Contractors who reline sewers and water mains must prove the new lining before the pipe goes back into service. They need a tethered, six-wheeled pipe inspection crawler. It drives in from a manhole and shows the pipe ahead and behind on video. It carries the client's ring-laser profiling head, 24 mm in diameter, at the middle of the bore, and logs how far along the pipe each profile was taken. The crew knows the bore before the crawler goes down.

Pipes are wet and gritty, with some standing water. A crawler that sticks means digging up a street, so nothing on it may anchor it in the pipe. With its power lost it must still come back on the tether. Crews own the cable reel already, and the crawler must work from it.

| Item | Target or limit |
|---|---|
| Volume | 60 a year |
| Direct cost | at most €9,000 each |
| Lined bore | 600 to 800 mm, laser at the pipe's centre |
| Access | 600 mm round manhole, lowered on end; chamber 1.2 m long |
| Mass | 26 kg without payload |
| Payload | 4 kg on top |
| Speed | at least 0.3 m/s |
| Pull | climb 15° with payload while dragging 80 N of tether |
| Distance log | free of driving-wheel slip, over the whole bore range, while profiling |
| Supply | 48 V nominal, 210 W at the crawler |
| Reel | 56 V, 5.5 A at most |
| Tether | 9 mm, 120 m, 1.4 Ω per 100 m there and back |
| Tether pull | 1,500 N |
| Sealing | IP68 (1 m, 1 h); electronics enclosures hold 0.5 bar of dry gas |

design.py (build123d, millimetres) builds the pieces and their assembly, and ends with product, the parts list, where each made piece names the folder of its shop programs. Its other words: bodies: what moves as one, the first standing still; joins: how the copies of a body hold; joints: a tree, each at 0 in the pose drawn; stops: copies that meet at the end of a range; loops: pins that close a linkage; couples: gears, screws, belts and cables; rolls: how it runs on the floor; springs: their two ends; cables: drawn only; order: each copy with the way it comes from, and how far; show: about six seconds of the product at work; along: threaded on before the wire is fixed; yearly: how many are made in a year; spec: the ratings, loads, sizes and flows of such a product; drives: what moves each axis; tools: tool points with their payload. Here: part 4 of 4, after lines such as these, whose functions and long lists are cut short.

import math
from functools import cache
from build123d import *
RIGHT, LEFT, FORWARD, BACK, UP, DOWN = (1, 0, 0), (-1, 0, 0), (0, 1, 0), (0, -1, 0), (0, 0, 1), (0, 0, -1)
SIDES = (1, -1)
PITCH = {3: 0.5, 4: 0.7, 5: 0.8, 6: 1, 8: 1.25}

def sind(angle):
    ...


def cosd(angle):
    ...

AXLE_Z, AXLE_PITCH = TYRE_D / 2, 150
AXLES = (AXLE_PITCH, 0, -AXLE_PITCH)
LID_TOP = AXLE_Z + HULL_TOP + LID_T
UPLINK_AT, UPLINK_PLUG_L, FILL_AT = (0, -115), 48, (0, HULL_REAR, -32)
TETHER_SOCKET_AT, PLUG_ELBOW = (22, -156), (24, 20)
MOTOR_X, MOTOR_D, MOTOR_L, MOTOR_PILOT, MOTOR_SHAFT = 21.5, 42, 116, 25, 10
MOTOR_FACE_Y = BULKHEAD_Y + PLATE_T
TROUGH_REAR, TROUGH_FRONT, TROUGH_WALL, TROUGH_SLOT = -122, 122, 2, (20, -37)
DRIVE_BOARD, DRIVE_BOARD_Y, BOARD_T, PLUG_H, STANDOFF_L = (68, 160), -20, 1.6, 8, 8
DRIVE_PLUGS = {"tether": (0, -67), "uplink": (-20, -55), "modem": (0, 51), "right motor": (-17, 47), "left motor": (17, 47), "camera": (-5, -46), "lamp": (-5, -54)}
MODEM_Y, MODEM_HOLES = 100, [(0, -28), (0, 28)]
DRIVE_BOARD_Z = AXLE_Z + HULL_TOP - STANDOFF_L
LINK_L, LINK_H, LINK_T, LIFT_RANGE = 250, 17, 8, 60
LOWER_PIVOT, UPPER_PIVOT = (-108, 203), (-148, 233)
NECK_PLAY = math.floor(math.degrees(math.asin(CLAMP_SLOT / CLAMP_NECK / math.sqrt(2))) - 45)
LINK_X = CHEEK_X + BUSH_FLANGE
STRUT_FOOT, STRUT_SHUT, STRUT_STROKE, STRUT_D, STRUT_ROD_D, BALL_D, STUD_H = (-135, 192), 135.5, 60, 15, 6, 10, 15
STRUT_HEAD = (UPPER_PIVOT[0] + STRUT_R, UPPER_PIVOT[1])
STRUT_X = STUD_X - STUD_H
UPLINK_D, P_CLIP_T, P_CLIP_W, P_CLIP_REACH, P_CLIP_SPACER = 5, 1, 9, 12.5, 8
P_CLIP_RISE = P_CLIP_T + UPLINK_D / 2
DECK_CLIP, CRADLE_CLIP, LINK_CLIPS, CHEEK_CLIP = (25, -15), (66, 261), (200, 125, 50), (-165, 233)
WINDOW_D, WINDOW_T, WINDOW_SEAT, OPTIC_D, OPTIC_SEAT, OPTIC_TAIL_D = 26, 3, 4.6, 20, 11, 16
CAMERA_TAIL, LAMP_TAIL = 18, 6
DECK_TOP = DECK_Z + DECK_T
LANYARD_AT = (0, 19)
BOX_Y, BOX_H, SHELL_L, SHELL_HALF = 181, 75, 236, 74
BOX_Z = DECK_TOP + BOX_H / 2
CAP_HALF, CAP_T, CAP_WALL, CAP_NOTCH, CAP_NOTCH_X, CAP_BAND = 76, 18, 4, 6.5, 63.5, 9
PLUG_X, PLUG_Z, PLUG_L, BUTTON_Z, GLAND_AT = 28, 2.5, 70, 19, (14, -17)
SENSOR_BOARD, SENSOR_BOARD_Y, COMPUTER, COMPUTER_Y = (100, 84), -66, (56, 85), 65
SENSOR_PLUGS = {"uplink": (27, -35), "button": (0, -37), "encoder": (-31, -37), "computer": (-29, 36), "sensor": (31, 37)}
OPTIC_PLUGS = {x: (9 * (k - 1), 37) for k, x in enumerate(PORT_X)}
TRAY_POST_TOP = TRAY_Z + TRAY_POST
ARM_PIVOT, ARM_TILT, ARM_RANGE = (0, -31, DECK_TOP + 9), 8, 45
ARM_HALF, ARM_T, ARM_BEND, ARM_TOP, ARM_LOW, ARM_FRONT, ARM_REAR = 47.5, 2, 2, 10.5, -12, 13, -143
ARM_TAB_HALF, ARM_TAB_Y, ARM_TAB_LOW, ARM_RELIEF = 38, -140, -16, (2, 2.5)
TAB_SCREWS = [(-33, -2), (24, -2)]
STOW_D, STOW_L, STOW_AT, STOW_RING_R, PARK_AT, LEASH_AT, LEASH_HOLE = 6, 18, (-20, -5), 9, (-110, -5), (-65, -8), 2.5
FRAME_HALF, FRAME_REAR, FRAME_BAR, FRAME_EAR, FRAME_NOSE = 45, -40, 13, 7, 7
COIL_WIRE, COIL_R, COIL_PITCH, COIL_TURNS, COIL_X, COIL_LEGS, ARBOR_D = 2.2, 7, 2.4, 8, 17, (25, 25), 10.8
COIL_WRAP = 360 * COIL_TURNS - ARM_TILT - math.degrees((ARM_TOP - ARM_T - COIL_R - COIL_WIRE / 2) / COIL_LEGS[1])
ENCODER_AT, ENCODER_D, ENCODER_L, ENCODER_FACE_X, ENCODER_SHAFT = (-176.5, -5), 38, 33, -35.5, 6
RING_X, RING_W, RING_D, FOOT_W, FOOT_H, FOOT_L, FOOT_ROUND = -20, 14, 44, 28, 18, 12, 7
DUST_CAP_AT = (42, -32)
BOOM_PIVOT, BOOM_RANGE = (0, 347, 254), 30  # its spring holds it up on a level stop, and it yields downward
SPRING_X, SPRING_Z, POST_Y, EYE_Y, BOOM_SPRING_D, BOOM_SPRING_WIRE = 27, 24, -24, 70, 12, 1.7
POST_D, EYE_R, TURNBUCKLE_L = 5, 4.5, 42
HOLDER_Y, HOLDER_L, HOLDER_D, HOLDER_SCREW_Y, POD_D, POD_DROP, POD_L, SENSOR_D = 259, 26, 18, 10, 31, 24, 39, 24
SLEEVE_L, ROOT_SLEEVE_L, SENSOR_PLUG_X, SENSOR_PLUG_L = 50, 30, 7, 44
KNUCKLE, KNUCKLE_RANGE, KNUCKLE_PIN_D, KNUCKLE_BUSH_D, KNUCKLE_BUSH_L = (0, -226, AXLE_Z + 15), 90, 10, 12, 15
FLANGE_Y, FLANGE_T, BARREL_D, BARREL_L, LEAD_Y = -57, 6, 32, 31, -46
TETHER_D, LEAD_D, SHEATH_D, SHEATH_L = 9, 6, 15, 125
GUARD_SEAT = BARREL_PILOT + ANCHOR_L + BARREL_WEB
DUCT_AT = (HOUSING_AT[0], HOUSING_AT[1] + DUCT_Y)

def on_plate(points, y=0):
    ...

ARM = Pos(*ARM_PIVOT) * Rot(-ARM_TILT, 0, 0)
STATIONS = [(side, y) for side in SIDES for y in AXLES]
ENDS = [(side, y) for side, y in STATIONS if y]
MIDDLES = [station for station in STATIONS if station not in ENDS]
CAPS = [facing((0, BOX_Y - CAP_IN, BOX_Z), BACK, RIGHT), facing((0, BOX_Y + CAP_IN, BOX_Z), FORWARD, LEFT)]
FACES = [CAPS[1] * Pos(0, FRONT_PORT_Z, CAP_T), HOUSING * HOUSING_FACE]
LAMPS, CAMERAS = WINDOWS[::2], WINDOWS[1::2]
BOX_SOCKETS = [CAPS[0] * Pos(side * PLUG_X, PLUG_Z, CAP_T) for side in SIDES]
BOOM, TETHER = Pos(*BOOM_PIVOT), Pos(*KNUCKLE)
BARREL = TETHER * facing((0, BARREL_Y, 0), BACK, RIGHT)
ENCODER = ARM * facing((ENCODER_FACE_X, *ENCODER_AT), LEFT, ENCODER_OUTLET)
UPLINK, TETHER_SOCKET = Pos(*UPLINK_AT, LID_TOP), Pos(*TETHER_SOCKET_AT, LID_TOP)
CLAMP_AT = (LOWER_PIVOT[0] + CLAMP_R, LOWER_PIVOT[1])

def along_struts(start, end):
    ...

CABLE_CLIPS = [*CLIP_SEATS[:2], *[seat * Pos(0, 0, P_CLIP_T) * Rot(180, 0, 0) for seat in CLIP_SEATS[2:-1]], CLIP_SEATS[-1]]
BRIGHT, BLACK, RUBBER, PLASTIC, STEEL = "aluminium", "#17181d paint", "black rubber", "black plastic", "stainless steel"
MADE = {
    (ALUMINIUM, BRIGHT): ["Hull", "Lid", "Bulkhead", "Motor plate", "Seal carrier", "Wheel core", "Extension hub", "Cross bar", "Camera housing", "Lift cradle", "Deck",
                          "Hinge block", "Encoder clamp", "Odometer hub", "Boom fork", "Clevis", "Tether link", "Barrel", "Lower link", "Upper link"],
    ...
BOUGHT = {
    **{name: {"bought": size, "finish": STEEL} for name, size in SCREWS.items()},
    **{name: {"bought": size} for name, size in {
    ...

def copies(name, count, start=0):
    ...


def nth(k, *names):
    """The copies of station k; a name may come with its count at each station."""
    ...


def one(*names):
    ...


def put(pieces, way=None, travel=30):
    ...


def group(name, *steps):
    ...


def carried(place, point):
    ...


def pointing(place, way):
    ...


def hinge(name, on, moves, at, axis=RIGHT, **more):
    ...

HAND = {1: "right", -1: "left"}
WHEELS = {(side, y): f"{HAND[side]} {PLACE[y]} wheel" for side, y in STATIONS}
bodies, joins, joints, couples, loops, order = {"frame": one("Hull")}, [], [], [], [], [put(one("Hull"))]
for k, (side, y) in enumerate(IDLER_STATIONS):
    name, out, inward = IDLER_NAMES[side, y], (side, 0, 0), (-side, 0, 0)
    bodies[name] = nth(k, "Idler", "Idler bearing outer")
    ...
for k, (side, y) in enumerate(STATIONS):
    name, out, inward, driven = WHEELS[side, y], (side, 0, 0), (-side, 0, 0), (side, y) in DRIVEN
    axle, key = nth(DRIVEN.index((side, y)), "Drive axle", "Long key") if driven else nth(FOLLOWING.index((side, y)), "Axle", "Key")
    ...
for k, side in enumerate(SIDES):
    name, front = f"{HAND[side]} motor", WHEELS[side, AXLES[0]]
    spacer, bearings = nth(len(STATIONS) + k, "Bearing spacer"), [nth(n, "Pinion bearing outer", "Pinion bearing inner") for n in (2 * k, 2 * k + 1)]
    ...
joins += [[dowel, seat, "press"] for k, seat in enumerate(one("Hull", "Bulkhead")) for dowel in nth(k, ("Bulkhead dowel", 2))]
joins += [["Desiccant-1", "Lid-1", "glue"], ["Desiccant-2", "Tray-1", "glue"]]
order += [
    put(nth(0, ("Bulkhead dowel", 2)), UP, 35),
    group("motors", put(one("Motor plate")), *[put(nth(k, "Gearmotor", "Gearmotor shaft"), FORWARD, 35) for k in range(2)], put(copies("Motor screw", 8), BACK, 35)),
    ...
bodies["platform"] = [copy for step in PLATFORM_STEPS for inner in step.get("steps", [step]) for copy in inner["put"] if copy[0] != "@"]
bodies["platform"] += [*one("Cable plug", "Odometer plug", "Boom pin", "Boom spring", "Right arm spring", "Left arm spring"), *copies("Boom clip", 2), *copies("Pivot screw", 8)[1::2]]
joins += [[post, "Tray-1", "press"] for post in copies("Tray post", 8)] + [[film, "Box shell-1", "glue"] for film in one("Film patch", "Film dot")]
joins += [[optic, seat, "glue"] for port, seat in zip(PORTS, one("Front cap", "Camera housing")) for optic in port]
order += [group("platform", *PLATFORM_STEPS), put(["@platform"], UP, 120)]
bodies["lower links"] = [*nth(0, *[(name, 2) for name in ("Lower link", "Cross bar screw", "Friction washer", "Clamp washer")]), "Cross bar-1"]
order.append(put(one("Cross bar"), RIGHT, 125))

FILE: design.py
for k, side in enumerate(SIDES):
    hand, out, inward = HAND[side], (side, 0, 0), (-side, 0, 0)
    lower, upper = nth(2 * k, ("Link bush", 2)), nth(2 * k + 1, ("Link bush", 2))
    bodies["lower links"] += lower
    bodies[f"{hand} upper link"] = [*nth(k, "Upper link", "Stud spacer"), *upper, *nth(2 * k, "Ball stud")]
    bodies[f"{hand} clamp bolt"], bodies[f"{hand} clamp nut"] = nth(k, "Clamp bolt"), nth(k, "Clamp nut")
    bodies[f"{hand} gas spring"], bodies[f"{hand} gas spring rod"] = nth(k, "Gas spring tube"), nth(k, "Gas spring rod")
    joins += [[bush, f"{link}-{k + 1}", "press"] for link, bushes in (("Lower link", lower), ("Upper link", upper)) for bush in bushes]
    head, foot, strut = (side * STRUT_X, *STRUT_HEAD), (side * STRUT_X, *STRUT_FOOT), along_struts(STRUT_HEAD, STRUT_FOOT)[k]
    joints += [hinge(f"{hand} upper link", "frame", f"{hand} upper link", (side * (LINK_X + LINK_T / 2), *UPPER_PIVOT)),
               hinge(f"{hand} clamp bolt", "lower links", f"{hand} clamp bolt", (side * (LINK_X + LINK_T / 2), *CLAMP_AT), range=[-NECK_PLAY, NECK_PLAY]),
               {"name": f"{hand} clamp", "type": "screw", "on": f"{hand} clamp bolt", "moves": f"{hand} clamp nut", "at": [side * (LINK_X + LINK_T + 4), *CLAMP_AT],
                "axis": list(out), "pitch": PITCH[8], "range": [0, 9 * 360], "comes_out": True},
               hinge(f"{hand} gas spring", f"{hand} upper link", f"{hand} gas spring", head),
               {"name": f"{hand} gas spring rod", "type": "slide", "on": f"{hand} gas spring", "moves": f"{hand} gas spring rod",
                "at": carried(strut, (0, 0, STRUT_SHUT - 30)), "axis": pointing(strut, UP)}]
    loops += [{"between": [f"{hand} upper link", "platform"], "at": [side * (LINK_X + LINK_T / 2), UPPER_PIVOT[0] + LINK_L, UPPER_PIVOT[1]], "axis": list(RIGHT)},
              {"between": [f"{hand} gas spring rod", "frame"], "type": "ball", "at": list(foot), "axis": list(RIGHT)}]
    order += [group(f"{hand} lower", put(nth(k, "Lower link")), put(lower, inward, 15), put(nth(k, "Friction washer"), inward, 10)),
              group(f"{hand} upper", put(nth(k, "Upper link")), put(upper, inward, 15)), put([f"@{hand} lower"], out), put([f"@{hand} upper"], out),
              put(nth(k, ("Pivot screw", 4), "Cross bar screw", "Clamp washer"), out), put(nth(k, "Clamp nut"), out, 15), put(nth(k, ("Pivot nut", 2)), inward, 12)]
# The gas springs are fitted, and taken off, at their free length: the lift is first raised to its upper stop and clamped there.
# Both come in on the right of the camera housing, the left one first.
for side, across in ((-1, 2 * STRUT_X), (1, -20)):
    k, name, out = SIDES.index(side), f"{HAND[side]} gas spring", (side, 0, 0)
    order += [group(name, put(nth(k, "Gas spring tube", "Gas spring rod", ("Ball stud", 2))), put(nth(k, "Stud spacer"), out, 15)),
              {"put": [f"@{name}"], "path": [[across, 0, 0], [0, -230, 0]]}, put(nth(k, "Stud nut"), out, 12)]
bodies["platform"] += nth(1, "Cable clip", "Clip screw")
bodies["right upper link"] += copies("Cable clip", len(LINK_CLIPS), 2) + copies("Clip screw", len(LINK_CLIPS), 2)
order += [put(one("Clip spacer"), RIGHT), put(copies("Cable clip", 5, 1), RIGHT), put(copies("Clip screw", 4, 1) + one("Spacer screw"), RIGHT), put(one("Uplink plug"), UP, 12)]

ARM_UP, ARM_AHEAD = pointing(ARM, UP), pointing(ARM, FORWARD)
ARM_BACK = [-v for v in ARM_AHEAD]
bodies["measuring arm"] = [*one("Measuring arm", "Arm pin", "Dust cap", "Encoder clamp", "Foot screw", "Foot dowel", "Ring screw", "Encoder"),
                           *nth(0, ("Arm clip", 2), ("Spring arbor", 2), ("Tab screw", 2), ("Tab nut", 2))]
bodies["measuring wheel"] = one("Encoder shaft", "Odometer hub", "Odometer tread", "Odometer set screw")
bodies["stow pin"] = one("Stow pin")
bodies["boom"] = [*one("Boom root", "Root screw", "Boom tube", "Spring stay", "Lock nut", "Turnbuckle", "Boom sleeve", "Root sleeve", "Sensor holder", "Holder screw",
                       "Holder nut", "Lining sensor", "Sensor window", "Sensor mirror", "Sensor plug", "Sensor set screw"), *copies("Boom bush", 2)]
bodies["tether end"] = [*one("Tether link", "Knuckle bush", "Barrel", "Anchor cone", "Tether sheath", "Spring guard"), *copies("Barrel screw", 4)]
joins.append(["Dust cap-1", "Measuring arm-1", "rests"])  # it hangs on its lanyard, and slips off the arm when that rises
# Sheath, spring guard and the splice of the coiled lead are potted in the barrel and the link.
joins += [["Odometer tread-1", "Odometer hub-1", "overmould"], ["Encoder-1", "Encoder clamp-1", "clamp"], ["Foot dowel-1", "Encoder clamp-1", "press"],
          ["Boom tube-1", "Boom root-1", "clamp"], ["Spring stay-1", "Boom tube-1", "weld"], ["Boom sleeve-1", "Boom tube-1", "glue"], ["Knuckle bush-1", "Tether link-1", "press"],
          ["Tether sheath-1", "Barrel-1", "glue"], ["Spring guard-1", "Barrel-1", "glue"], ["Root sleeve-1", "Boom tube-1", "glue"],
          *[[bush, "Boom root-1", "press"] for bush in copies("Boom bush", 2)]]
order += [
    {"put": [*one("Right arm spring", "Left arm spring"), *copies("Spring arbor", 2)], "path": [[0, -8.5, 0], [0, 0, 20]]},
    group("measuring wheel", put(one("Odometer hub")), put(one("Odometer tread"), LEFT)),
    group("encoder clamp", put(one("Encoder clamp")), put(one("Foot dowel"), ARM_AHEAD, 12)),
    group("measuring arm", put(one("Measuring arm")), put(copies("Tab screw", 2), ARM_BACK, 12), put(copies("Tab nut", 2), ARM_AHEAD, 12),
          put(["@encoder clamp"], ARM_BACK), put(one("Foot screw"), ARM_AHEAD, 15),
          put(one("Encoder", "Encoder shaft"), LEFT, 40), put(one("Ring screw"), ARM_BACK), put(["@measuring wheel"], LEFT), put(one("Odometer set screw"), pointing(ARM, DOWN))),
    put(["@measuring arm"], ARM_UP, 60), put(one("Arm pin"), RIGHT, 110), put(copies("Arm clip", 2), ARM_UP, 20), put(one("Stow pin"), RIGHT, 25),
    put(one("Cable plug", "Odometer plug"), BACK, 12), put(one("Dust cap"), ARM_UP),
    group("boom", put(one("Boom tube")), put(one("Spring stay"), RIGHT), put(one("Lock nut"), BACK, 15), put(one("Turnbuckle"), BACK, 15),
          put(one("Root sleeve"), BACK, 62), put(one("Boom root"), BACK, 35), put(one("Root screw"), RIGHT),
          *[put(nth(k, "Boom bush"), (side, 0, 0), 12) for k, side in enumerate(SIDES)], put(one("Boom sleeve"), FORWARD, 75),
          put(one("Sensor holder"), FORWARD, 50), put(one("Holder screw"), LEFT), put(one("Holder nut"), RIGHT, 12),
          put(one("Lining sensor", "Sensor window", "Sensor mirror", "Sensor plug"), FORWARD, 95), put(one("Sensor set screw"), DOWN)),
    put(["@boom"], FORWARD), put(one("Boom pin"), RIGHT, 55), put(copies("Boom clip", 2), UP, 20), put(one("Boom spring"), UP),
    group("tether end", put(one("Barrel")), put(one("Anchor cone"), FORWARD), put(one("Spring guard"), BACK, 15), put(one("Tether sheath"), BACK, 105),
          put(one("Tether link"), FORWARD, 10), put(copies("Barrel screw", 4), FORWARD, 20), put(one("Knuckle bush"), RIGHT, 20)),
    put(one("Hull plug"), UP, 12),
    put(["@tether end"], BACK, 35), put(one("Knuckle pin"), RIGHT, 55), put(one("Lock screw"), UP, 15)]

for k, (side, y) in enumerate(STATIONS):
    name, out = WHEELS[side, y], (side, 0, 0)
    order += [group(name, put(nth(k, "Wheel core")), put(nth(k, "Wheel tread"), out, 45)), put([f"@{name}"], out, 45)]
for k, (side, y) in enumerate(MIDDLES):
    bodies[WHEELS[side, y]] += nth(k, ("Wheel screw", 4))
    order.append(put(nth(k, ("Wheel screw", 4)), (side, 0, 0)))
for k, (side, y) in enumerate(ENDS):
    name, out = WHEELS[side, y], (side, 0, 0)
    bodies[name] += nth(k, "Extension hub", ("Rim half", 2), "Tyre", "Inner tube", ("Rim screw", 4), ("Rim nut", 4), ("Hub washer", 4), ("Hub screw", 4))
    order += [put(nth(k, "Extension hub"), out),
              group(f"{name} tyre", put(nth(k, "Tyre", "Inner tube")), put(nth(2 * k, "Rim half"), (-side, 0, 0), 45), put(nth(2 * k + 1, "Rim half"), out, 45),
                    put(nth(k, ("Rim screw", 4)), out, 50), put(nth(k, ("Rim nut", 4)), (-side, 0, 0), 40)),
              put([f"@{name} tyre"], out, 60), put(nth(k, ("Hub washer", 4)), out, 45), put(nth(k, ("Hub screw", 4)), out, 90)]

joints = [
    hinge("lift", "frame", "lower links", (0, *LOWER_PIVOT), range=[0, LIFT_RANGE], holds_by=["Friction washer-1", "Lift bracket-1"], after={"right clamp": 90, "left clamp": 90}),
    hinge("platform", "lower links", "platform", (0, LOWER_PIVOT[0] + LINK_L, LOWER_PIVOT[1])),
    *joints,
    # The wheel reaches the crown of lined pipes up to DN700. In larger or jointed ones it stays stowed, and the reel and the motor encoders count the way.
    hinge("measuring arm", "platform", "measuring arm", ARM_PIVOT, LEFT, range=[-ARM_TILT, ARM_RANGE]),
    # The stow pin's ball holds it behind the ear until a hand pulls it out
    {"name": "stow pin", "type": "slide", "on": "measuring arm", "moves": "stow pin", "at": carried(ARM, (FRAME_HALF, *STOW_AT)), "axis": list(RIGHT), "range": [0, STOW_L + 2], "loose": True},
    hinge("measuring wheel", "measuring arm", "measuring wheel", carried(ENCODER, (0, 0, -5))),
    hinge("boom", "platform", "boom", BOOM_PIVOT, range=[-BOOM_RANGE, 0]),
    # The tether's pull swings the knuckle; it stands upright only when the measuring arm is raised.
    hinge("knuckle", "frame", "tether end", KNUCKLE, LEFT, range=[0, KNUCKLE_RANGE], holds_by="load", after={"measuring arm": 30})]


def cable(d, finish, *route):
    """A cable through points; a body's name holds for the points after it, and each point may bring its direction."""
    stops, body = [], None
    for item in route:
        if isinstance(item, str):
            body = item
        else:
            stops.append((body, *(item if len(item) == 2 else (item, None))))
    through = []
    for k, (body, point, way) in enumerate(stops):
        before, after = Vector(stops[max(k - 1, 0)][1]), Vector(stops[min(k + 1, len(stops) - 1)][1])
        way = Vector(way) if way else (Vector(point) - before) / max((Vector(point) - before).length, 1e-6) + (after - Vector(point)) / max((after - Vector(point)).length, 1e-6)
        through.append([body, [round(v, 1) for v in point], [round(v, 3) for v in way.normalized()]])
    return {"d": d, "finish": finish, "through": through}


def drive_plug(name):
    x, y = DRIVE_PLUGS[name]
    return (-x, y + DRIVE_BOARD_Y, DRIVE_BOARD_Z - BOARD_T - PLUG_H)


def on_sensor_board(x, y):
    return (x, y + BOX_Y + SENSOR_BOARD_Y, TRAY_POST_TOP + BOARD_T + PLUG_H)


def sensor_plug(name):
    return on_sensor_board(*SENSOR_PLUGS[name])


def coil(start, end, radius, angles):
    """Points and directions on a helix that passes over its top toward +x."""
    axis = (Vector(end) - Vector(start)) / (angles[-1] - angles[0])
    up = Vector(RIGHT).cross(axis).normalized()
    across = axis.cross(up).normalized()
    return [(tuple(Vector(start) + axis * (a - angles[0]) + (up * cosd(a) + across * sind(a)) * radius),
             tuple(axis + (across * cosd(a) - up * sind(a)) * math.radians(radius))) for a in angles]


def front_lead(x):
    """From the front camera or a lamp to its own plug, with a loop over the computer."""
    a, b, top = on_sensor_board(*OPTIC_PLUGS[x])
    _, y, z = carried(FACES[0], (0, 0, -OPTIC_SEAT - (LAMP_TAIL if x else CAMERA_TAIL)))
    way = [((1.5 * a, b + 42, z), BACK), ((1.5 * a, b + 30, z + 8), UP), ((1.5 * a + 3, b + 55, z + 16), FORWARD), ((1.5 * a + 6, b + 80, z + 4), DOWN),
           ((1.5 * a + 6, b + 55, z - 9), BACK), ((a + 4, b + 14, z - 7), BACK)]
    return cable(2.5, RUBBER, "platform", ((x, y, z), BACK), *way, ((a, b, top), DOWN))


def rear_lead(name, port, tail, side):
    """From the rear camera or its lamp down the riser, with a loop in the trough."""
    (x, y, z), (a, b, low) = carried(port, (0, 0, -OPTIC_SEAT - tail)), drive_plug(name)
    riser, lane = (x + 1.5 * side, DUCT_AT[1] + 5), x + 3 + 1.5 * side
    return cable(2.5, RUBBER, "frame", ((x, y, z), FORWARD), ((*riser, z - 9), DOWN), ((*riser, 130), DOWN), ((lane, TROUGH_REAR, 96), FORWARD), ((lane, -40, 92), FORWARD),
                 ((lane, -24, 108), UP), ((lane + 5, -42, 124), BACK), ((a, b, low), UP))


def service_loop(d, start, name, out, back):
    """From the rear cap forward under the roof of the box at x = out, and back to its plug."""
    (x, y, top), z, turn = sensor_plug(name), BOX_Z + BUTTON_Z + 3, BOX_Y - 40
    return cable(d, RUBBER, "platform", (start, FORWARD), ((out, turn - 20, z), FORWARD), ((out, turn, z), FORWARD), (((out + back) / 2, turn + abs(out - back) / 2, z), (back - out, 0, 0)),
                 ((back, turn, z), BACK), ((x, y + 20, top + 20), BACK), ((x, y, top), DOWN))


def clipped(k, way):
    """Where the black cable passes clip k."""
    return carried(CABLE_CLIPS[k], (P_CLIP_REACH, 0, P_CLIP_RISE)), way


PLUG_END = [carried(socket, (0, 0, PLUG_L)) for socket in BOX_SOCKETS]
SOCKET_TAIL = [carried(socket, (0, 0, -12)) for socket in BOX_SOCKETS]
GLAND_ENDS = [carried(CAPS[1], (-GLAND_AT[0], GLAND_AT[1], CAP_T + z)) for z in (-10, 24)]
LEAD_COIL = coil((40, -268, 130), (23, -192, 205), 15, range(90, 1090, 90))
SPLICE = carried(TETHER, (0, LEAD_Y, 0))
# The encoder's keeper wire runs from one tab screw through the slit of the clamp to the other.
KEEPER_ENDS, KEEPER_EYE = on_plate(TAB_SCREWS, ARM_TAB_Y + ARM_T + 1), (ENCODER_AT[0], ENCODER_AT[1] - RING_D / 2)
KEEPER = [KEEPER_ENDS[0], (-33, -137, -19), (-34, -150, -32), (-31, -172, -29), (RING_X - 2, *KEEPER_EYE), (RING_X + RING_W + 2, *KEEPER_EYE),
          (4, -170, -29), (5, -148, -32), (16, -136, -20), KEEPER_ENDS[1]]

# Rails. 48 V nominal, 5.5 A from the reel, whose stop button cuts it: tether, coiled lead, lid socket, fuse on the drive board.
#   The reel gives 56 V into two cores of 1.25 mm2 a pole, 1.4 ohm a 100 m there and back, and the bridges run from 34 V.
#   5 V, 0.4 A from the drive board's converter: controller, Hall sensors, motor encoders, rear camera and the sensor for the hull's pressure.
#   48 V, 0.7 A by the black cable and the red button to the sensor board, which makes 5 V, 2 A (computer, front camera, encoder, sensors), 12 V, 1 A (lamps)
#   and 3.3 V, 10 mA (inclinometer, the computer's side of the I2C bus). The black cable also has Ethernet, RS-485, and a pair each for the rear camera and its lamp.
# Each gear motor (1.75 A at rated torque; its winding current is cut off at 2.2 A in every pulse) has its three-phase bridge on the drive board,
#   and one cable for phases, Hall sensors and encoder. The controller allows more than the rated current for 10 s, caps both motors together at 171 W, and lets go of a motor that has stalled for 1 s.
#   The bridges brake by shorting the windings when the link is lost for 0.5 s; when the supply is cut, a relay for each motor drops and shorts them.
# The modem hangs on the drive board. The motor cables have slack in the trough, so that they are plugged in with the lid raised.
# The grey cable takes the odometer to the sensor board's counter, the thin lead the lining sensor; each camera and lamp has a lead and a plug of its own.
# The black cable turns with the lift in a bight round each pivot of its link, so its length stays the same.
cables = [
    cable(TETHER_D, "#ee6a14 plastic", "tether end", (carried(TETHER, (0, LEAD_Y - 2, 0)), BACK), (carried(BARREL, (0, 0, GUARD_SEAT + SHEATH_L)), BACK), ((-4, -520, 122), (-0.1, -1, -0.2))),
    cable(LEAD_D, "#f58a10 plastic", "tether end", (SPLICE, RIGHT), (carried(TETHER, (22, LEAD_Y, 0)), RIGHT), *LEAD_COIL[1:4], "frame", *LEAD_COIL[4:],
          ((TETHER_SOCKET_AT[0], TETHER_SOCKET_AT[1] - PLUG_ELBOW[1], LID_TOP + PLUG_ELBOW[0]), FORWARD)),
    cable(UPLINK_D, RUBBER, "platform", (PLUG_END[0], BACK), "measuring arm", (26, -60, 311), (34, -95, 311), (49, -116, 309), (66, -122, 298), (75, -105, 285), (65, -82, 276),
          "platform", (54, -69, 268.5), (43, -58, 263), clipped(0, FORWARD), (49, 17, 255), ((61, 44, 249), FORWARD), clipped(1, FORWARD), ((61, 120, 254), FORWARD),
          ((62, 137, 237), DOWN), ((63.5, 120, 220), BACK), "right upper link", *[clipped(k, BACK) for k in (2, 3, 4)],
          "frame", ((66, -157, 208), BACK), clipped(5, UP), (70, -166, 257), ((59, -146, 264), (-1, 1, 0)), (40, -134, 262), ((14, -121, 249), (-1, 0.5, -0.9)),
          (carried(UPLINK, (0, 0, UPLINK_PLUG_L)), DOWN)),
    cable(5, "#a4a2ab plastic", "platform", (PLUG_END[1], BACK), (-48, -44, 309), (-73, -49, 303), (-100, -62, 295), (-117, -88, 285), (-108, -110, 277), (-83, -118, 274), (-58, -104, 274),
          (-38, -72, 265), (-36, -34, 256), (-60, -2, 254), (-90, 7, 256), (-115, -14, 256), (-122, -58, 252), (-117, -102, 250), (-98, -124, 252), (-64, -126, 265), (-50, -108, 273),
          (-70, -92, 273), (-94, -90, 262), (-80, -113, 264), "measuring arm", (-52, -130, 274), (carried(ENCODER, (26, 0, -9.5)), pointing(ENCODER, LEFT))),
    cable(3, RUBBER, "platform", (sensor_plug("sensor"), UP), ((38, 195, 313), FORWARD), ((44, 262, 303), FORWARD), (33, 290, 295), (GLAND_ENDS[0], FORWARD), (GLAND_ENDS[1], FORWARD), (15, 366, 282), "boom", (13, 396, 252), (10.5, 436, 258),
          ((11, 462, 264), FORWARD), ((20, 471, 263), RIGHT), ((29, 462, 261), BACK), ((20, 453, 259), LEFT), ((11, 462, 257), FORWARD), (10.5, 495, 243),
          (carried(BOOM, (SENSOR_PLUG_X, HOLDER_Y + HOLDER_L - POD_L - SENSOR_PLUG_L, -POD_DROP)), FORWARD)),
    cable(3.5, RUBBER, "platform", ((*LANYARD_AT, DECK_TOP + 2), (1, 0, 1)), (16, 8, 293), (30, -20, 297), "measuring arm", (carried(ARM, (DUST_CAP_AT[0] - 5, DUST_CAP_AT[1] + 16, ARM_TOP + 5)), BACK)),
    cable(1.5, STEEL, "stow pin", (carried(ARM, (ARM_HALF + 4, STOW_AT[0] - STOW_RING_R, STOW_AT[1] + 2 - STOW_RING_R)), ARM_BACK),
          "measuring arm", carried(ARM, (ARM_HALF + 2, LEASH_AT[0] + 8, LEASH_AT[1] - 6)), (carried(ARM, (ARM_HALF, *LEASH_AT)), LEFT)),
    cable(1.5, STEEL, "measuring arm", *[carried(ARM, point) for point in KEEPER]),
    cable(5, RUBBER, "frame", ((*TETHER_SOCKET_AT, LID_TOP - 10), DOWN), ((12, TROUGH_REAR, 122), FORWARD), (drive_plug("tether"), UP)),
    cable(5, RUBBER, "frame", (carried(UPLINK, (0, 0, -10)), DOWN), ((0, -113, 112), DOWN), ((0, -88, 88), FORWARD), ((-2, -55, 84), FORWARD),
          ((0, -38, 100), UP), ((12, -57, 116), BACK), (drive_plug("uplink"), UP)),
    cable(3, RUBBER, "frame", (drive_plug("modem"), DOWN), ((0, 45, 130), FORWARD), ((0, MODEM_Y - 22, 152), FORWARD)),
    *[cable(5, RUBBER, "frame", ((side * MOTOR_X, MOTOR_FACE_Y + 84, AXLE_Z + 24.5), BACK), ((side * MOTOR_X, MOTOR_FACE_Y + 4, 147), BACK), ((side * 25, TROUGH_FRONT - 2, 147), BACK),
            ((side * 24, 96, 118), DOWN), ((side * 22, 62, 84), BACK), ((side * 22, -10, 84), BACK), ((side * 22, -28, 100), UP), ((side * 16, 5, 118), FORWARD),
            (drive_plug(f"{HAND[side]} motor"), UP)) for side in SIDES],
    *[service_loop(4, tail, name, side * 52, side * 24) for side, tail, name in zip(SIDES, SOCKET_TAIL, ("uplink", "encoder"))],
    service_loop(3, carried(CAPS[0], (0, BUTTON_Z, CAP_T - 14)), "button", 10, -10),
    cable(4, RUBBER, "platform", (sensor_plug("computer"), UP), ((-27, 190, 314), FORWARD), ((-22, BOX_Y + COMPUTER_Y - 33, TRAY_POST_TOP + 10), FORWARD)),
    *[front_lead(x) for x in OPTIC_PLUGS], rear_lead("camera", CAMERAS[-1], CAMERA_TAIL, 1), rear_lead("lamp", LAMPS[-1], LAMP_TAIL, -1)]

SPRING_END = Pos(*ARM_PIVOT) * Rot(COIL_WRAP, 0, 0)
product = {
    "name": "Six-wheeled pipe inspection crawler",
    "yearly": 60,
    "pieces": {**{name: {"folder": name.lower().replace(" ", "_"), "material": material, "finish": finish} for (material, finish), names in MADE.items() for name in names}, **BOUGHT},
    "bodies": bodies,
    "joins": joins,
    "joints": joints,
    "loops": loops,
    "couples": couples,
    "stops": [{"joint": "lift", "at": 0, "between": ["Lift cradle-1", "Lift stop-1"]}, {"joint": "lift", "at": LIFT_RANGE, "between": ["Clamp bolt-1", "Lift bracket-1"]},
              *[{"joint": "measuring arm", "at": at, "between": one("Measuring arm", "Hinge block")} for at in (-ARM_TILT, ARM_RANGE)],
              *[{"joint": "boom", "at": at, "between": one("Boom root", "Boom fork")} for at in (-BOOM_RANGE, 0)],
              *[{"joint": "knuckle", "at": at, "between": one("Tether link", "Clevis")} for at in (0, KNUCKLE_RANGE)]],
    "springs": [{"copy": "Boom spring-1", "from": ["platform", carried(BOOM, (SPRING_X, POST_Y + POST_D / 2, SPRING_Z))], "to": ["boom", carried(BOOM, (SPRING_X, EYE_Y - EYE_R, SPRING_Z))]},
                *[{"copy": f"{HAND[side].title()} arm spring-1", "from": ["platform", carried(Pos(*ARM_PIVOT), (side * COIL_X, COIL_LEGS[0], COIL_R))],
                   "to": ["measuring arm", carried(SPRING_END, (side * (COIL_X + COIL_PITCH * COIL_WRAP / 360), -COIL_LEGS[1], COIL_R))]} for side in SIDES]],
    "drives": [{"joint": WHEELS[side, AXLES[0]], "by": nth(k, "Gearmotor", "Gearmotor shaft"), "rated": 12, "peak": 15, "speed": 180} for k, side in enumerate(SIDES)],
    "rolls": {"along": list(FORWARD), "wheels": [[WHEELS[station], f"Tyre-{k + 1}"] for k, station in enumerate(ENDS)]},
    "tools": [{"on": "Deck-1", "at": [0, BOX_Y, DECK_TOP], "payload_kg": 4}],
    "cables": cables,
    "order": order,
    "show": [{"move": {"roll": 250}, "seconds": 1.5},
             {"move": {"right clamp": 90, "left clamp": 90, "stow pin": 16}, "seconds": 0.5},
             {"move": {"lift": 45, "measuring arm": 40}, "seconds": 1.5},
             {"move": {"right clamp": 0, "left clamp": 0}, "seconds": 0.5},
             {"light": True, "move": {"roll": 600, "measuring wheel": 670, "boom": -15, "knuckle": 20}, "seconds": 1.5},
             {"move": {"roll": 350, "measuring wheel": 190, "boom": 0, "knuckle": 0}, "seconds": 1.2}],
    "spec": {"grams": 26000, "volts": 48, "watts": 210, "ip": 68,
             "loads": [{"on": "Anchor cone-1", "newtons": 1500, "way": list(BACK)}, {"in": "Hull-1", "bar": 0.5}, {"in": "Box shell-1", "bar": 0.5}]}}
